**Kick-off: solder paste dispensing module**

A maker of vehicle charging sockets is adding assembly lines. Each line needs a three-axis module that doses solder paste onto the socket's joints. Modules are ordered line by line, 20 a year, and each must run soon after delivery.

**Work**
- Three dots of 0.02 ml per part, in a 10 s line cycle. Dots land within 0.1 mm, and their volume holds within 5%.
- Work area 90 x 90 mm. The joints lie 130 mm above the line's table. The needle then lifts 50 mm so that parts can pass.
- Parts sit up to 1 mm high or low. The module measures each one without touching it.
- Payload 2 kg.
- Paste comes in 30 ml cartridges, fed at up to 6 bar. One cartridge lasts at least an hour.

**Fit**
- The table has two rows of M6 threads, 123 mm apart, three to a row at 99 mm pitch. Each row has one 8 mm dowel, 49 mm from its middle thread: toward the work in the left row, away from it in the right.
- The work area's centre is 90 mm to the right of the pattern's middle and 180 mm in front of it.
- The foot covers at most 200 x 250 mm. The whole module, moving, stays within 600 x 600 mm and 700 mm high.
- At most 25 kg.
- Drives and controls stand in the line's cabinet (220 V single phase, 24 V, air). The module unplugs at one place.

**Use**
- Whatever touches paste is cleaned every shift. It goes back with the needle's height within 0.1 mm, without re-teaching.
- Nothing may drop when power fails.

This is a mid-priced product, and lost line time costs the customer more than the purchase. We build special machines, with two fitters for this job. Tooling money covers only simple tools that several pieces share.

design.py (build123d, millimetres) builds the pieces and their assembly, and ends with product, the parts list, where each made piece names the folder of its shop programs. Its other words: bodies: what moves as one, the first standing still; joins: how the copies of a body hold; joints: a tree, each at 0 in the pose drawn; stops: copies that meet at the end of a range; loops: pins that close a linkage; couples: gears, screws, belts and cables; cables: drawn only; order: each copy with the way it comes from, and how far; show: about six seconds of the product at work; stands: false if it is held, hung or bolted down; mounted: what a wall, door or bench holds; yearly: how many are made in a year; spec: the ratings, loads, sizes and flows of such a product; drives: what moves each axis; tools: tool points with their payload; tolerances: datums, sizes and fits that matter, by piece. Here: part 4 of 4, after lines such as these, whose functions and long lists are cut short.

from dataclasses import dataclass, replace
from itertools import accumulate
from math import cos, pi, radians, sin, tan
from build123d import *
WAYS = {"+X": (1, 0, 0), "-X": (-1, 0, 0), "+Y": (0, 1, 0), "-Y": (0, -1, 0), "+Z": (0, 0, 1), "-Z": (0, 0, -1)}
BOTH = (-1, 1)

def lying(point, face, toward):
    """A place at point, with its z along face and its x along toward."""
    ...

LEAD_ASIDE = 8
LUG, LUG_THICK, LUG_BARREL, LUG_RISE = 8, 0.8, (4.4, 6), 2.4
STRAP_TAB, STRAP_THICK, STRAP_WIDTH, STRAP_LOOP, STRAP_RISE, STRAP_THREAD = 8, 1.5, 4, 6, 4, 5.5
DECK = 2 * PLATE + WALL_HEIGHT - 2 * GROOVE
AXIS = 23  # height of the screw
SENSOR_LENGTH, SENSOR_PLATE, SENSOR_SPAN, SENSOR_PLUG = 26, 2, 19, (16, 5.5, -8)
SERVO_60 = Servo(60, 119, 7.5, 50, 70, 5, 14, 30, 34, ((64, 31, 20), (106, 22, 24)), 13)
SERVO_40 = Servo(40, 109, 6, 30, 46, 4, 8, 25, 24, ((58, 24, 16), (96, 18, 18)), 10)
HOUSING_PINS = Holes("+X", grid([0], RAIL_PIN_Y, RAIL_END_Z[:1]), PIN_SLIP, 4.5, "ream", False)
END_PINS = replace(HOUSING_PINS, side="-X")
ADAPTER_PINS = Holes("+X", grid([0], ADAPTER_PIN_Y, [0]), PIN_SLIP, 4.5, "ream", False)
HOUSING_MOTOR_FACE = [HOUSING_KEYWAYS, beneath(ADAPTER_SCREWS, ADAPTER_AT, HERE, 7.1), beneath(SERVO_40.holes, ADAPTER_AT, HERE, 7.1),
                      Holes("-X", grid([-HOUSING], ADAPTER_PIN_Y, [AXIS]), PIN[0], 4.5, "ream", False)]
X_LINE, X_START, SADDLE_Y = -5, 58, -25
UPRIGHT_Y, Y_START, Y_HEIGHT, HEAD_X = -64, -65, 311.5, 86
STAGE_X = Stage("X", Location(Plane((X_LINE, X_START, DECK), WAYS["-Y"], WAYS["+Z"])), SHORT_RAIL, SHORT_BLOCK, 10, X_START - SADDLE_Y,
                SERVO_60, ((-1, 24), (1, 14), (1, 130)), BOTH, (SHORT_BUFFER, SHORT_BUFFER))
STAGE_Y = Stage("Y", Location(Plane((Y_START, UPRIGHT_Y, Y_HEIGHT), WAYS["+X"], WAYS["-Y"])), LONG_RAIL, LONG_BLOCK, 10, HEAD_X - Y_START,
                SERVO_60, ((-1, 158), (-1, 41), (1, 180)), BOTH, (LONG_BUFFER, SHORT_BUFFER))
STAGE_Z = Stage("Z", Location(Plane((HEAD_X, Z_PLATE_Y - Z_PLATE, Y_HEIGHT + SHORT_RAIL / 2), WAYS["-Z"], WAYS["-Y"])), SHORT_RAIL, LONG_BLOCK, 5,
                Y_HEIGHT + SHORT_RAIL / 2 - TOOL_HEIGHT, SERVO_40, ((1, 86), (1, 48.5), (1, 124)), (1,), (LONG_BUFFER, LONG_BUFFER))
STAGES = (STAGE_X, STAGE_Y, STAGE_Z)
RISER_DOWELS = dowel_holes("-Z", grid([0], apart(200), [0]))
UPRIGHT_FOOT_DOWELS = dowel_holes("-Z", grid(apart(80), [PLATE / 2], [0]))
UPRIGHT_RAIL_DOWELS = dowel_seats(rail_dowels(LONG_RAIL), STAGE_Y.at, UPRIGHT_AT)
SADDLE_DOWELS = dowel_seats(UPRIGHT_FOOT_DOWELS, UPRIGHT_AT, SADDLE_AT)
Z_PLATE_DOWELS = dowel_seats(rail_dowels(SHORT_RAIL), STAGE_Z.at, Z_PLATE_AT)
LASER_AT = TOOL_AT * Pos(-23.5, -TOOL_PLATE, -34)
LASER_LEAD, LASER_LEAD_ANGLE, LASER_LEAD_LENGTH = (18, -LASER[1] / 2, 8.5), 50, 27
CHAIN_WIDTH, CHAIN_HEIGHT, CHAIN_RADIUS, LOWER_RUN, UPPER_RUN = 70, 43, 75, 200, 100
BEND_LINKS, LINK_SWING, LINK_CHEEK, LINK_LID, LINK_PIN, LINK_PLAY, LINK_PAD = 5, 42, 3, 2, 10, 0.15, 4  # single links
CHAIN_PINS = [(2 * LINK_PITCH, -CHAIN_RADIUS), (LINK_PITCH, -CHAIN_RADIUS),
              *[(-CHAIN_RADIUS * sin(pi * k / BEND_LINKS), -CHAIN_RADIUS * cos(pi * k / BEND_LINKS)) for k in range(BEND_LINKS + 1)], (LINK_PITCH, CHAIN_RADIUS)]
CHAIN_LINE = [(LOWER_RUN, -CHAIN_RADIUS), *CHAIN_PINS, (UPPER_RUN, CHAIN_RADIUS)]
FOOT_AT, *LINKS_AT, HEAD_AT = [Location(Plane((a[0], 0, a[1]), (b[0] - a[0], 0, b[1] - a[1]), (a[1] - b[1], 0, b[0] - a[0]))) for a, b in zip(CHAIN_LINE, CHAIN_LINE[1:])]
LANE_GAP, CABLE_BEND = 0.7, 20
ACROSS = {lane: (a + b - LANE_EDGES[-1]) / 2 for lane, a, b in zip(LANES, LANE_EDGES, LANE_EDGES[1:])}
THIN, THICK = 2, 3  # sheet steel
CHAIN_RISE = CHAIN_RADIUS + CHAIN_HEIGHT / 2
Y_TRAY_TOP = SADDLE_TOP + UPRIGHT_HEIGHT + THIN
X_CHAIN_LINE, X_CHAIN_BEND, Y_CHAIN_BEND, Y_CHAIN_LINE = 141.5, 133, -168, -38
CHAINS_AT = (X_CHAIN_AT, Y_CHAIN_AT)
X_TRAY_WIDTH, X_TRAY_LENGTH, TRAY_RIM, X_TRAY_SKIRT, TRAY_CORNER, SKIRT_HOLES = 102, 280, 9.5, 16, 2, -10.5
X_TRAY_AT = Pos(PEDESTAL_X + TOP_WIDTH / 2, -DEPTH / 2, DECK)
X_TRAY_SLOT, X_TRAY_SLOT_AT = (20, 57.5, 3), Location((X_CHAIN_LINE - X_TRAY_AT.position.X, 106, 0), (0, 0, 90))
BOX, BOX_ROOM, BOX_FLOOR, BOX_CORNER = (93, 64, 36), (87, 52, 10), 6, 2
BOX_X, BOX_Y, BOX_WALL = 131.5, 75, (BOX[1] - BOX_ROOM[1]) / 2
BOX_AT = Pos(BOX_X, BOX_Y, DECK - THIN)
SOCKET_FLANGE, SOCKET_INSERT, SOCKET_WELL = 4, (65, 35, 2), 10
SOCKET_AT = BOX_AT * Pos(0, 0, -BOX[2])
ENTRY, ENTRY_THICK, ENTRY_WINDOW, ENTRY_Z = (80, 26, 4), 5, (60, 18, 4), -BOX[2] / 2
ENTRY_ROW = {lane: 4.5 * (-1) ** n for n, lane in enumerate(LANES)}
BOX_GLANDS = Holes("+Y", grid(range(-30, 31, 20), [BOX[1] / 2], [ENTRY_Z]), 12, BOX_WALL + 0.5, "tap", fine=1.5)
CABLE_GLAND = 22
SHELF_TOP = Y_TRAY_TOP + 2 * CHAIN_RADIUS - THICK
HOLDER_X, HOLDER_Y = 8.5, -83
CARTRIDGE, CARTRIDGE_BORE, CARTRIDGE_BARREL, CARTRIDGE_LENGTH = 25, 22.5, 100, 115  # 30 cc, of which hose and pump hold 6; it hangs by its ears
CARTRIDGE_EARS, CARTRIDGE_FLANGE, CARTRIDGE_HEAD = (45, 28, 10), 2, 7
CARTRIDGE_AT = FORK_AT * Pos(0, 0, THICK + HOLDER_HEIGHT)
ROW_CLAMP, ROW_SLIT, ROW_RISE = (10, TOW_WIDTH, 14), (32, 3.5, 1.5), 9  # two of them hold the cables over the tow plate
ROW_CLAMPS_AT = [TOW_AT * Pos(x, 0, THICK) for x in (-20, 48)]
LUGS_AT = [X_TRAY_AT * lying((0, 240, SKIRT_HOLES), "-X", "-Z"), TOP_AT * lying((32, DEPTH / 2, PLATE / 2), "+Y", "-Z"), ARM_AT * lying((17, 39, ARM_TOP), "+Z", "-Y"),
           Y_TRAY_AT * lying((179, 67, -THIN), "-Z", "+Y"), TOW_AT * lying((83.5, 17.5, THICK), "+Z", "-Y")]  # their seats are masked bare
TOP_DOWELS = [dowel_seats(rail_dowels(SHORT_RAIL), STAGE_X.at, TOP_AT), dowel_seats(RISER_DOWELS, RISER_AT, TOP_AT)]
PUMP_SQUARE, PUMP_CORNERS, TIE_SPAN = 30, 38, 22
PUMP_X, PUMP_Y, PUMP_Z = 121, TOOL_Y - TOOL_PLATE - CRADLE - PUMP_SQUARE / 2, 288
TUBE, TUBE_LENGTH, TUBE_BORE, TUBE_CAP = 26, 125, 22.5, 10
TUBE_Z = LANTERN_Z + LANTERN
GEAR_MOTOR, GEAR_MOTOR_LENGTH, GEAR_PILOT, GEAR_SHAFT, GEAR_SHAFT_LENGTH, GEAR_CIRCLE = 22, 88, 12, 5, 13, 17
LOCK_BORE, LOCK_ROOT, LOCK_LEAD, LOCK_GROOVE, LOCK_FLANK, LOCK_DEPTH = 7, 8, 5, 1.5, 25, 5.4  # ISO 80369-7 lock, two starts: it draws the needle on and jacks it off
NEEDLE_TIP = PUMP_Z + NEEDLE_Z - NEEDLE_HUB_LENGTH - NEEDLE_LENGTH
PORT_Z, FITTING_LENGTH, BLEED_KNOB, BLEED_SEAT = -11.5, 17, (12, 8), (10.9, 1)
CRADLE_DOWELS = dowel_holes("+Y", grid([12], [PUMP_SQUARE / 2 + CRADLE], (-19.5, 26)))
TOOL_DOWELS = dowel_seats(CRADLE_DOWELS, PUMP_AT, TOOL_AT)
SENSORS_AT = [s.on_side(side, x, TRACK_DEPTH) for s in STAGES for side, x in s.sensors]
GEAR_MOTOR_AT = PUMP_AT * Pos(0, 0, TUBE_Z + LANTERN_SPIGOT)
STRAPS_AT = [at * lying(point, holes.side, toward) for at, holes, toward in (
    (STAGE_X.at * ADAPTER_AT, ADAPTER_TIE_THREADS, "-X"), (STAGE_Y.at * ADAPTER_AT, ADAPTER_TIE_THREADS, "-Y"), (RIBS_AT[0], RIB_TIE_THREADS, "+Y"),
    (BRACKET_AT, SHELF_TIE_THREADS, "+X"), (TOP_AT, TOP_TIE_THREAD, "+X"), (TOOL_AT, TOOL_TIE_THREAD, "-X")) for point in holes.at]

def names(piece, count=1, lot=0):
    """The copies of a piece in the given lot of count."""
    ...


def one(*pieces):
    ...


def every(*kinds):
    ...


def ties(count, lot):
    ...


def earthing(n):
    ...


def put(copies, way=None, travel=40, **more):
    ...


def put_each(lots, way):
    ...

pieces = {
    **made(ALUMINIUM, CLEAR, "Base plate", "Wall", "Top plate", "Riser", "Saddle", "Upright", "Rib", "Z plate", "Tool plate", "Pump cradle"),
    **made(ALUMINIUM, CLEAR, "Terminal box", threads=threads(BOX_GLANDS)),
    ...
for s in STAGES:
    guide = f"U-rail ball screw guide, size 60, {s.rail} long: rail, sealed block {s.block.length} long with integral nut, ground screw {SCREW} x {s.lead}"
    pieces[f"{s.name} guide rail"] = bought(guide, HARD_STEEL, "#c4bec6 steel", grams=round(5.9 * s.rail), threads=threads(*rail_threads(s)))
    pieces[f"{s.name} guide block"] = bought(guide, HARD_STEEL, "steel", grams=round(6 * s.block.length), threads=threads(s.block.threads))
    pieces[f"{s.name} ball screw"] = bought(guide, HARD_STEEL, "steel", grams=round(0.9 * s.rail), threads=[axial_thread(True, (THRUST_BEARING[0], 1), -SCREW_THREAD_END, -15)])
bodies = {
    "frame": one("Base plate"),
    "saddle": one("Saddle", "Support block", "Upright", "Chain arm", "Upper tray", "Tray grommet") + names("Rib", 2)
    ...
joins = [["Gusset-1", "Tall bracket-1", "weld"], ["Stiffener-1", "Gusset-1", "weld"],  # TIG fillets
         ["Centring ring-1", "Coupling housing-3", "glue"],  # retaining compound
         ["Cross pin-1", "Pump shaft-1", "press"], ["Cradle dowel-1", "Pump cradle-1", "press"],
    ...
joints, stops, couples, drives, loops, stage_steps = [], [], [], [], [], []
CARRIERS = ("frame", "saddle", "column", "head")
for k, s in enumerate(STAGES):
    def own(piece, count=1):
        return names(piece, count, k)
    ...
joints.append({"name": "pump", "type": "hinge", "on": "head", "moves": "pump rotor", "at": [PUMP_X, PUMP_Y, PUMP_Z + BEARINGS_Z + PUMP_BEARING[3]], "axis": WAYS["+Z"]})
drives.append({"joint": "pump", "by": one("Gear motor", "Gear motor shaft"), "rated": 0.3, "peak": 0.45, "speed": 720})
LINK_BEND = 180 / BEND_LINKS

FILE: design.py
ROLLING_PINS, CLOSING_PINS = {2: LINK_BEND / 2, 3: LINK_BEND, 7: LINK_BEND / 2, 8: 0}, (3, 7)
FOOT_NUTS, HEAD_NUTS = (names("Chain nut", 4), names("Chain nut", 2, 6)), (names("Chain nut", 4, 1), names("Chain nut", 4, 2))
OVER_RIM = ([100, 0, 0], [0, 130, 0])
link_bodies, chain_steps = [], []
for k, (at, closing) in enumerate(zip(CHAINS_AT, CLOSING_PINS)):
    owners = (CARRIERS[k], *[f"{STAGES[k].name} chain {part}" for part in ("knee", "bow", "neck")], CARRIERS[k + 1])
    links = names("Chain link", len(LINKS_AT), k)
    link_bodies.append([owners[sum(n >= pin for pin in ROLLING_PINS)] for n in range(len(CHAIN_PINS))])
    for link, body in zip(links, link_bodies[k]):
        bodies.setdefault(body, []).append(link)
    clamps = names("Cable clamp", 2, k)
    bodies[owners[0]] += clamps[:1] + names("Chain foot", 1, k) + names("Chain foot screw", 4, k) + FOOT_NUTS[k]
    bodies[owners[-1]] += clamps[1:] + names("Chain head", 1, k) + names("Chain head screw", 4, k) + HEAD_NUTS[k]
    for (pin, bend), before, after in zip(ROLLING_PINS.items(), owners, owners[1:]):
        way = 1 if pin <= closing else -1
        on, moves = (before, after)[::way]
        pivot = {"at": list((at * Pos(CHAIN_PINS[pin][0], 0, CHAIN_PINS[pin][1])).position), "axis": [way * round(v) for v in at.y_axis.direction]}
        if pin == closing:
            loops.append({"between": [before, after], **pivot})
        else:
            joints.append({"name": moves, "type": "hinge", "on": on, "moves": moves, **pivot, "range": [-bend - 1.5, LINK_SWING - bend]})
    joins += [[a, b, "linked"] for a, b, here, there in zip(links, links[1:], link_bodies[k], link_bodies[k][1:]) if here == there]  # pins through eyes
    chain_steps += [put(names("Chain foot", 1, k), path=[[0, 0, TRAY_RIM + 3], OVER_RIM[k]]), put(names("Chain foot screw", 4, k), "+Z", 60), put(FOOT_NUTS[k], "-Z", 15),
                    *[put([link], in_place="opened") for link in links],
                    put(names("Chain head", 1, k), in_place="opened"), put(names("Chain head screw", 4, k), "+Z", 60), put(HEAD_NUTS[k], "-Z", 15), put(clamps, in_place="opened")]

pump_steps = [
    {"group": "pump shaft", "steps": [put(one("Pump shaft")), *[put([f"Pump bearing outer ring-{n}", f"Pump bearing inner ring-{n}"], "+Z") for n in (2, 1)]]},
    put(["@pump shaft"]), put(one("Bearing housing"), "+Z"), put(one("Pump spacer"), "+Z"), put(["Jaw hub-1"], "+Z"), put(one("Coupling star"), "+Z"),
    {"group": "seal set", "steps": [put(one("Seal housing")), put(["Lip seal-1"], "-Z"), put(["Lip seal-2"], "-Z")]}, put(["@seal set"], "-Z"),
    put(one("Pump rotor"), "-Z"), put(one("Cross pin"), "+Y"),
    {"group": "pump body", "steps": [put(one("Pump housing")), put(one("Stator dowel"), "+X"), put(one("Housing O-ring"), "+Z")]}, put(["@pump body"], "-Z", 110),
    put(every("Long tie screw"), "-Z", 130), put(one("Pump stator", "Stator sleeve"), "-Z"),  # wound onto the wetted rotor
    put(one("End piece"), "-Z"), put(one("Cap nut"), "-Z", 70), put(one("Needle sleeve"), "-Z"), put(one("Needle"), "-Z", 2 * LOCK_LEAD, lead=LOCK_LEAD, at=[PUMP_X, PUMP_Y, NEEDLE_TIP]),
    put(one("Inlet fitting"), "-X"), put(one("Bleed O-ring"), "-Y"), put(one("Bleed screw"), "-Y"),
    {"group": "pump drive", "steps": [put(one("Gear motor", "Gear motor shaft")), put(["Jaw hub-2"], "-Z"), put(one("Lantern"), "-Z"), put(every("Lantern screw"), "-Z")]},
    put(["@pump drive"], "+Z"), put(every("Short tie screw"), "+Z", 130), put(one("Drive tube"), "+Z", 110), put(one("Pump plug"), "+Z")]

order = [
    put(one("Base plate")), put(names("Wall", 2), "+Z"), put(names("Wall screw", 6), "-Z"), put(one("Top plate"), "+Z"), put(names("Wall screw", 6, 1), "+Z"),
    put(names("Datum dowel", 2, 3), "+Z"), put(one("Riser"), "+Z"), put(every("Riser screw"), "+Z"),
    put(one("Support rail"), "+Z"), put(every("Support screw"), "+Z"),  # against the riser's shoulder; tightened last, after the saddle has run from end to end
    {"group": "terminal box", "steps": [put(one("Terminal box")), put(one("Base connector"), "-Z"), put(names("Connector screw", 4), "-Z"), put(one("Entry plate"), "-Y"),
                                        put(names("Connector screw", 2, 2), "-Y"), *[put([gland], "+Y") for gland in names("Cable gland", len(BOX_GLANDS.at))]]},
    {"group": "lower tray", "steps": [put(one("Lower tray")), put(one("Long tray grommet"), "+Z"), *put_each(earthing(0), "-X"), put(["Earth nut-1"], "+X"),
                                      put(["Distributor-1"], "+Z"), put(names("Distributor screw", 2), "+Z"), put(names("Tray nut", 2), "-Z")]},
    put(["@lower tray"], "+X"), put(every("Lower tray screw"), "+X", 120), put(["@terminal box"], "-Z"), put(every("Box screw"), "+Z"),
    *put_each(earthing(1), "+Y"), *put_each(ties(1, 8), "+Z"), put(one("Support block"), "-Y", 130), *stage_steps[0], *put_each(ties(2, 0), "-Z"),
    {"group": "saddle", "steps": [put(one("Upright")), put(names("Rib", 2), "+Y"), put(every("Rib screw"), "-Y"), put(names("Datum dowel", 2, 4), "-Z"), put(one("Saddle"), "-Z"),
                                  put(every("Upright screw"), "-Z"), *put_each(ties(2, 2), "+Z")]},
    put(["@saddle"], "+Z"), put(every("Saddle screw", "Runner screw"), "+Z", 130), put(one("Chain arm"), "+X"), put(every("Arm screw"), "+X"),
    *put_each(earthing(2), "+Z"), put(["Earth nut-2"], "-Z"),
    put(["Distributor-2"], "+Y", 70), put(names("Distributor screw", 2, 1), "+Y", 70),
    *stage_steps[1], *put_each(ties(2, 1), "+Y"),
    {"group": "upper tray", "steps": [put(one("Upper tray")), put(one("Tray grommet"), "+Z"), *put_each(earthing(3), "-Z"), put(["Earth nut-3"], "+Z")]},
    put(["@upper tray"], "+Z"), put(every("Upper tray screw"), "+Z"), put(one("Z plate"), "-Y"), put(every("Z plate screw"), "-Y"),
    *stage_steps[2],
    {"group": "tall bracket", "steps": [put(one("Gusset")), put(one("Stiffener"), "-X"), put(one("Tall bracket"), "+Z", 130)]},  # welded, then coated
    put(["@tall bracket"], "+Z"), put(every("Bracket screw"), "+Y", 20), put(["Distributor-3"], "+Y"), put(every("Short distributor screw"), "+Y"),
    put(one("Fork", "Tow plate"), "+Z"), put(every("Shelf screw"), "+Z"), put(one("Holder"), "+Z"), put(one("Holder sleeve"), "-Z"), put(one("Holder nut"), "-Z"),
    *put_each(earthing(4), "+Z"), *put_each(ties(2, 3), "+Z"), put(names("Row clamp", 2), "+Z"), put(every("Row clamp screw"), "+Z"), *chain_steps,
    put(one("Tool plate"), "-Y"), put(every("Tool plate screw"), "-Y"), put(one("Height sensor"), "-Y"), put(every("Laser screw"), "-Y"),
    *put_each(ties(1, 9), "-Y"), put(names("Datum dowel", 2, 5), "-Y"), put(one("Pump cradle"), "-Y"), put(every("Cradle screw"), "-Y"), put(one("Cradle dowel"), "-Y"),
    {"group": "pump", "steps": pump_steps}, put(["@pump"], "-Y", 60), put(every("Pump screw"), "+X"),
    put(one("Paste cartridge"), "+Z", 100), put(one("Cartridge head"), "+Z"), put(one("Luer fitting"), "-Z", 20)]


def via(body, *stations):
    """Stations along a cable, each x, y, z and its heading there."""
    return [[body, list(station[:3]), WAYS.get(station[3], station[3])] for station in stations]


def through_chain(k, lane):
    stations = []
    for (x, z), body, before, after in zip(CHAIN_LINE[1:], link_bodies[k] + [CARRIERS[k + 1]], CHAIN_LINE, [*CHAIN_LINE[2:], (2 * UPPER_RUN, CHAIN_RADIUS)]):
        frame = CHAINS_AT[k] * Location(Plane((x, lane, z), z_dir=(after[0] - before[0], 0, after[1] - before[1])))
        stations.append([body, [round(v, 2) for v in frame.position], [round(v, 3) for v in frame.z_axis.direction]])
    return stations


# All cables and hoses
UNDER_TRAY, OVER_SHELF = Y_TRAY_TOP - 22, SHELF_TOP + THICK + ROW_RISE
TERMINALS, BOX_LEVEL = SOCKET_AT.position.Z - SOCKET_WELL, BOX_AT.position.Z + ENTRY_Z
ROW = {"earth": 13.75, "Z sensors": 9.05, "height sensor": 4.35, "pump": -0.85, "Z power": -7.05, "Z encoder": -13.25}  # across the tow plate


def lane_y(lane):
    return -20.5 - ACROSS[lane]


def beside(place, rise, way, along=0):
    """The station in the barrel of a lug or the loop of a cable tie."""
    return (*((place * Pos(LEAD_ASIDE, 0, rise)).position + Vector(WAYS[way]) * along), way)


def tied(n, way):
    return beside(STRAPS_AT[n], STRAP_RISE, way)


def to_lug(n, way):
    return beside(LUGS_AT[n], LUG_RISE, way, -LUG_BARREL[1] / 2)


def from_lug(n, way):
    return beside(LUGS_AT[n], LUG_RISE, way, LUG_BARREL[1] / 2)


def from_gland(n, *stations):
    x, y = BOX_X + BOX_GLANDS.at[n][0], BOX_Y + 3
    return via("frame", (x, y, TERMINALS, "+Z"), (x, y, BOX_LEVEL - CABLE_BEND, "+Z"), (x, y + CABLE_BEND, BOX_LEVEL, "+Y"), (x, BOX_Y + BOX[1] / 2 + CABLE_GLAND, BOX_LEVEL, "+Y"), *stations)


def to_chain_head(lane):
    start, x, z = BOX_X + ACROSS[lane], X_CHAIN_LINE + ACROSS[lane], BOX_LEVEL + ENTRY_ROW[lane]
    slot = (X_TRAY_AT * X_TRAY_SLOT_AT).position.Y
    return (via("frame", (start, BOX_Y - 7, TERMINALS, "+Z"), (start, BOX_Y - BOX[1] / 2, z, "-Y"), (start, BOX_Y - BOX[1] / 2 - ENTRY_THICK, z, "-Y"),
                (x - 4, slot + DECK - z, z, (0.35, -1, 0)), (x, slot, DECK, "+Z"), (x, slot + CABLE_BEND, DECK + CHAIN_HEIGHT / 2, "+Y")) + through_chain(0, ACROSS[lane]))


def to_saddle(lane):
    x, y, high = X_CHAIN_LINE + ACROSS[lane], lane_y(lane), DECK + CHAIN_RISE + CHAIN_RADIUS
    return to_chain_head(lane) + via("saddle", (x, y + CABLE_BEND, high, "-Y"), (x - CABLE_BEND, y, high, "-X"))


def up_to_column(y):
    return via("saddle", (7, y, UNDER_TRAY, "-X"), (-14, y, Y_TRAY_TOP, "+Z"), (-36, y, Y_TRAY_TOP + CHAIN_HEIGHT / 2, "-X")) + through_chain(1, y - Y_CHAIN_LINE)


def to_column(lane):
    return to_saddle(lane) + via("saddle", (50, lane_y(lane), UNDER_TRAY, "-X")) + up_to_column(lane_y(lane))


def through_row(lane):
    return via("column", *[(at.position.X + side * ROW_CLAMP[0] / 2, Y_CHAIN_LINE + ROW[lane], OVER_SHELF, "+X") for side, at in zip(BOTH, ROW_CLAMPS_AT)])


def over_shelf(lane, x):
    """Along the tow plate, and round toward the front at x."""
    y = Y_CHAIN_LINE + ROW[lane]
    return to_column(lane) + through_row(lane) + via("column", (x - CABLE_BEND, y, OVER_SHELF, "+X"), (x, y - CABLE_BEND, OVER_SHELF, "-Y"))


def x_motor_cable(plug):
    behind, _, width = SERVO_60.plugs[plug]
    y, top = STAGE_X.motor.position.Y + behind, DECK + AXIS + SERVO_60.frame / 2 + 6
    return from_gland(2 + plug, (100, y, BOX_LEVEL, "-X"), (62, y, DECK + 20, "+Z"), (30, y, top, "-X"), (X_LINE + width / 2, y, top, "-X"))


def y_motor_cable(plug, lane):
    behind, _, width = SERVO_60.plugs[plug]
    x, front, low = STAGE_Y.motor.position.X - behind, UPRIGHT_Y - AXIS - SERVO_60.frame / 2 - 6, Y_HEIGHT - SERVO_60.frame / 2 - 10
    return to_saddle(lane) + via("saddle", (30, lane_y(lane), 310, "-X"), tied(5 - plug, "-X"), tied(2 + plug, "-X"), (x + 25, -42, low + 14, (-0.8, 0, -0.6)), (x, -70, low, "-Y"),
                                 (x, front + CABLE_BEND, low, "-Y"), (x, front, low + CABLE_BEND, "+Z"), (x, front, Y_HEIGHT - width / 2, "+Z"))


def z_motor_cable(plug, lane, x):
    behind, _, width = SERVO_40.plugs[plug]
    return over_shelf(lane, x) + via("column", (HEAD_X + (SERVO_40.frame + SERVO_40.plug_height) / 2, STAGE_Z.motor.position.Y + width / 2, STAGE_Z.motor.position.Z + behind, "-Y"))


def sensor_lead(n, *stations):
    plug = SENSORS_AT[n] * lying(SENSOR_PLUG, "+Y", "+X")
    return via(CARRIERS[n // 3], (*plug.position, tuple(plug.z_axis.direction)), *stations)


def pump_lead(aside):
    # 80 mm of slack lies coiled over the motor, so that the plug is wired outside the tube
    return via("head", *[(PUMP_X + aside, PUMP_Y, z, "-Z") for z in (plug_z - 6, GEAR_MOTOR_AT.position.Z + GEAR_MOTOR_LENGTH)])


def cable(d, through, finish="#55555a rubber"):
    return {"d": d, "finish": finish, "through": through}


laser_lead = LASER_AT * Location(LASER_LEAD, (0, 90 - LASER_LEAD_ANGLE, 0)) * Pos(0, 0, LASER_LEAD_LENGTH)
air_port = CARTRIDGE_AT * Pos(5 - CARTRIDGE_EARS[0] / 2, 0, CARTRIDGE_FLANGE + CARTRIDGE_HEAD / 2)
outlet_z = CARTRIDGE_AT.position.Z - CARTRIDGE_LENGTH - FITTING_LENGTH
plug_z = PUMP_Z + TUBE_Z + TUBE_LENGTH
EARTH, HOSE = "#9acd32 plastic", "#e4e8ec plastic"

# Supply, all from the line's cabinet through the base connector:
#   servo power  3 x 220 V and earth, from one drive an axis: X and Y 2.8 A (8.4 A peak), Z 1.1 A (3.3 A peak); 4 x 0.75 mm2 power cables
#   5 V 0.2 A    from each drive to its encoder, with the serial pair, in the encoder cables
#   24 V 0.3 A   Z brake, from the Z drive's brake output, on two more cores of the Z power cable
#   24 V 0.3 A   nine slot sensors (to the drives' home and limit inputs, through a distributor an axis) and the height sensor (to an analogue input)
#   24 V 1 A     pump motor and its encoder, from the dosing controller, in the pump cable
#   air 0 to 6 bar  from the dosing controller's regulator and vent valve to the cartridge head: 5 bar while the rotor turns, under 2 bar between dots
#   earth        2.5 mm2 to the lower tray and the top plate; 2.5 mm2 through both chains to the chain arm, the upper tray, and the tow plate with the shelf;
#                to the terminal box through the connector's housing, and to each motor in its power cable
# Each drive stands behind a 6 A breaker and trips on its motor's thermal overload. Its soft limits lie inside the limit switches, which make it brake at peak torque.
# The line's two-channel stop and door circuit has the three drives brake to rest and then takes their torque off (stop category 1); it drops the Z brake, stops the pump and vents the cartridge.
cables = [
    cable(6, x_motor_cable(0)),  # X power
    cable(5, x_motor_cable(1)),  # X encoder
    cable(4, from_gland(1, (101, 171, BOX_LEVEL, (-0.4, 0.9, 0)), (94, 185, 170, "+Z"), (92, 171, DECK + 7, "-Y"), (92, 165, DECK + 7, "-Y"))),  # X sensors
    cable(4, from_gland(0, (101.5, 133, BOX_LEVEL, "+Y"), (89, 145.5, 157, "-X"), to_lug(0, "-Y")), EARTH),
    cable(4, via("frame", from_lug(0, "-Y"), (62, 113.5, 159, (-1, -0.1, 0.1)), to_lug(1, "-X")), EARTH),
    cable(4, to_chain_head("earth") + via("saddle", (104, 20, 338, (-0.8, 0.2, -0.6)), to_lug(2, "-X")), EARTH),
    cable(4, via("saddle", from_lug(2, "-X"), (61, 15.5, 334, (-0.1, -0.9, 0.4)), to_lug(3, "-X")), EARTH),
    cable(4, via("saddle", from_lug(3, "-X")) + up_to_column(lane_y("Y sensors")) + through_row("earth") + via("column", to_lug(4, "+X")), EARTH),
    cable(6, y_motor_cable(0, "Y power")),
    cable(5, y_motor_cable(1, "Y encoder")),
    cable(4, to_saddle("Y sensors") + via("saddle", (82, -13, 320, (-0.3, -0.3, -0.9)), (56, -42, 302, "-X"), (39, -42, 301, "-X"))),
    cable(4, over_shelf("Z sensors", 138) + via("column", (138, -64, 488, "-Z"), (122, -66, 446, (-0.6, -0.3, -0.7)), (109, -93, 434, "-Y"))),
    cable(6, z_motor_cable(0, "Z power", 103)),  # with the brake's cores
    cable(5, z_motor_cable(1, "Z encoder", 96)),
    cable(4, over_shelf("height sensor", 131) + via("column", tied(7, "-Y"), (146, -130, 470, (0.2, -0.5, -0.8)))  # these two hang in loops that take up the Z stroke
          + via("head", (135, -178, 390, (-0.8, -0.2, -0.5)), (104, -182, 350, "-Z"), tied(9, "-Z"), (*laser_lead.position, tuple(-laser_lead.z_axis.direction)))),
    cable(5, over_shelf("pump", 115) + via("column", tied(6, "-Y"), (130, -120, 522, (0.3, -0.6, 0.7)))
          + via("head", (128, -180, plug_z + 85, (-0.2, -1, 0)), (PUMP_X, PUMP_Y, plug_z + 45, "-Z"), (PUMP_X, PUMP_Y, plug_z + 5, "-Z"))),
    cable(1.4, pump_lead(-3), "red plastic"),  # pump motor, plus
    cable(1.4, pump_lead(3), "black plastic"),  # pump motor, minus
    cable(2.5, pump_lead(0)),  # pump encoder
    cable(4, to_column("air") + via("column", (-42, -63, 526, (0.5, -0.8, 0.35)), (*(air_port * Pos(-7, 0, 0)).position, "+X"), (*air_port.position, "+X")), HOSE),
    cable(6, via("column", (HOLDER_X, HOLDER_Y, outlet_z + 12, "-Z"), (HOLDER_X, HOLDER_Y, outlet_z - 2, "-Z"), (10, -125, 362, (0.05, -0.95, -0.3)))
          + via("head", (65, PUMP_Y, PUMP_Z + PORT_Z, "+X"), (PUMP_X - PUMP_SQUARE / 2 - 4, PUMP_Y, PUMP_Z + PORT_Z, "+X")), HOSE),  # paste
    cable(2.5, sensor_lead(0, (-56, 58.5, 182.5, "+Y"), (-56, 112, 180, "+Y"), (-35, 134.5, 165, "+X"), tied(0, "+X"), tied(1, "+X"), (30, 134.5, 165, "+X"), (72, 150, 183, "+X"), (83, 150, 183, "+X"))),
    cable(2.5, sensor_lead(1, (46, 36.5, 182.5, "+Y"), (46, 60, 182.5, "+Y"), (41.6, 96, 180, "+Y"), (41.6, 126, 181, "+Y"), (54, 138, 183, "+X"), (83, 138, 183, "+X"))),

    cable(2.5, sensor_lead(2, (46, -79.5, 181, "+Y"), (46, -50, 178, "+Y"), (46, 60, 178, "+Y"), (44.4, 96, 180, "+Y"), (44.4, 114, 181, "+Y"), (57, 126, 183, "+X"), (83, 126, 183, "+X"))),
    cable(2.5, sensor_lead(3, (68, -70.5, 260, "-X"), (36, -70.5, 260, "-X"), (24, -58, 260, "+Y"), (24, -42, 276, "+Z"), (24, -42, 291, "+Z"))),
    cable(2.5, sensor_lead(4, (-31, -70.5, 260, "+X"), (-12, -70.5, 260, "+X"), (0, -58, 260, "+Y"), (0, -42, 276, "+Z"), (0, -42, 291, "+Z"))),
    cable(2.5, sensor_lead(5, (136, -61, 364, (0.6, 0.8, 0)), (143, -52, 352, "-Z"), (143, -48, 326, "-Z"), (130, -46.5, 313, "-X"), (55, -46.5, 313, "-X"), (32, -43, 317, "-X"), (24, -42, 309, "-Z"))),
    cable(2.5, sensor_lead(6, (137, -125, 293, (0, 0.3, 1)), (137, -121, 355, "+Z"), (134, -100, 418, "+Z"), (118, -100, 434, "-X"))),
    cable(2.5, sensor_lead(7, (137, -128.5, 331, "+Z"), (137, -126, 355, "+Z"), (129, -104, 410, (-0.1, 0.3, 1)), (118, -100, 422, "-X"))),
    cable(2.5, sensor_lead(8, (137, -125, 255, (0, 0.3, 1)), (137, -116, 355, "+Z"), (138, -98, 426, "+Z"), (118, -100, 446, "-X"))),
]


def dot(x, y, turned):
    """Go to a joint, lower the needle, dose, suck back and lift."""
    return [{"move": {"X": x, "Y": y}, "seconds": 0.7}, {"move": {"Z": 13}, "seconds": 0.4}, {"move": {"pump": turned + 30}, "seconds": 0.4}, {"move": {"pump": turned, "Z": -25}, "seconds": 0.4}]


DOWELLED = {  # position tolerance, dowel holes
    "Coupling housing": (0.02, HOUSING_PINS, HOUSING_MOTOR_FACE[-1]), "End plate": (0.02, END_PINS), "Motor adapter": (0.02, ADAPTER_PINS),
    "Top plate": (0.03, *TOP_DOWELS), "Riser": (0.03, replace(RISER_DOWELS, at=RISER_DOWELS.at[:1])), "Saddle": (0.02, SADDLE_DOWELS),
    "Upright": (0.025, UPRIGHT_RAIL_DOWELS, UPRIGHT_FOOT_DOWELS), "Z plate": (0.03, Z_PLATE_DOWELS), "Tool plate": (0.02, TOOL_DOWELS), "Pump cradle": (0.02, CRADLE_DOWELS)}

product = {
    "name": "Three-axis Cartesian solder paste dispensing robot",
    "yearly": 20,
    "pieces": pieces,
    "bodies": bodies,
    "joins": joins,
    "joints": joints,
    "stops": stops,
    "couples": couples,
    "loops": loops,
    "drives": drives,
    "tools": [{"on": "Needle-1", "at": [PUMP_X, PUMP_Y, NEEDLE_TIP], "payload_kg": 2}],
    "cables": cables,
    "order": order,
    "show": [{"move": {"Z": -25}, "seconds": 0.3}, *dot(25, -40, 180), *dot(-60, -90, 360), *dot(-35, 8, 540), {"move": {"X": 0, "Y": 0, "Z": 0}, "seconds": 0.5}],
    "tolerances": {piece: {"general": "ISO 2768-fH", "features": [{"at": list(f.position), "d": h.size, "position": band} for h in tables for f in h.frames(2)]}
                   for piece, (band, *tables) in DOWELLED.items()},
    "stands": False,
    "mounted": ["Base plate-1"],
    "spec": {
        "grams": 18000,
        "mates": [["Pump housing-1", "G1/8"]],
        # The stator's closed cavities carry the paste on, and hold about 2 bar while the rotor stands
        "flows": [{"of": "solder paste", "bar": 6, "in": [PUMP_X - PUMP_SQUARE / 2 - FITTING_LENGTH + 2, PUMP_Y, PUMP_Z + PORT_Z],
                   "out": [PUMP_X, PUMP_Y, NEEDLE_TIP + 1]}],
        "loads": [{"in": "Pump housing-1", "bar": 6}, {"in": "End piece-1", "bar": 20}],
    },
}
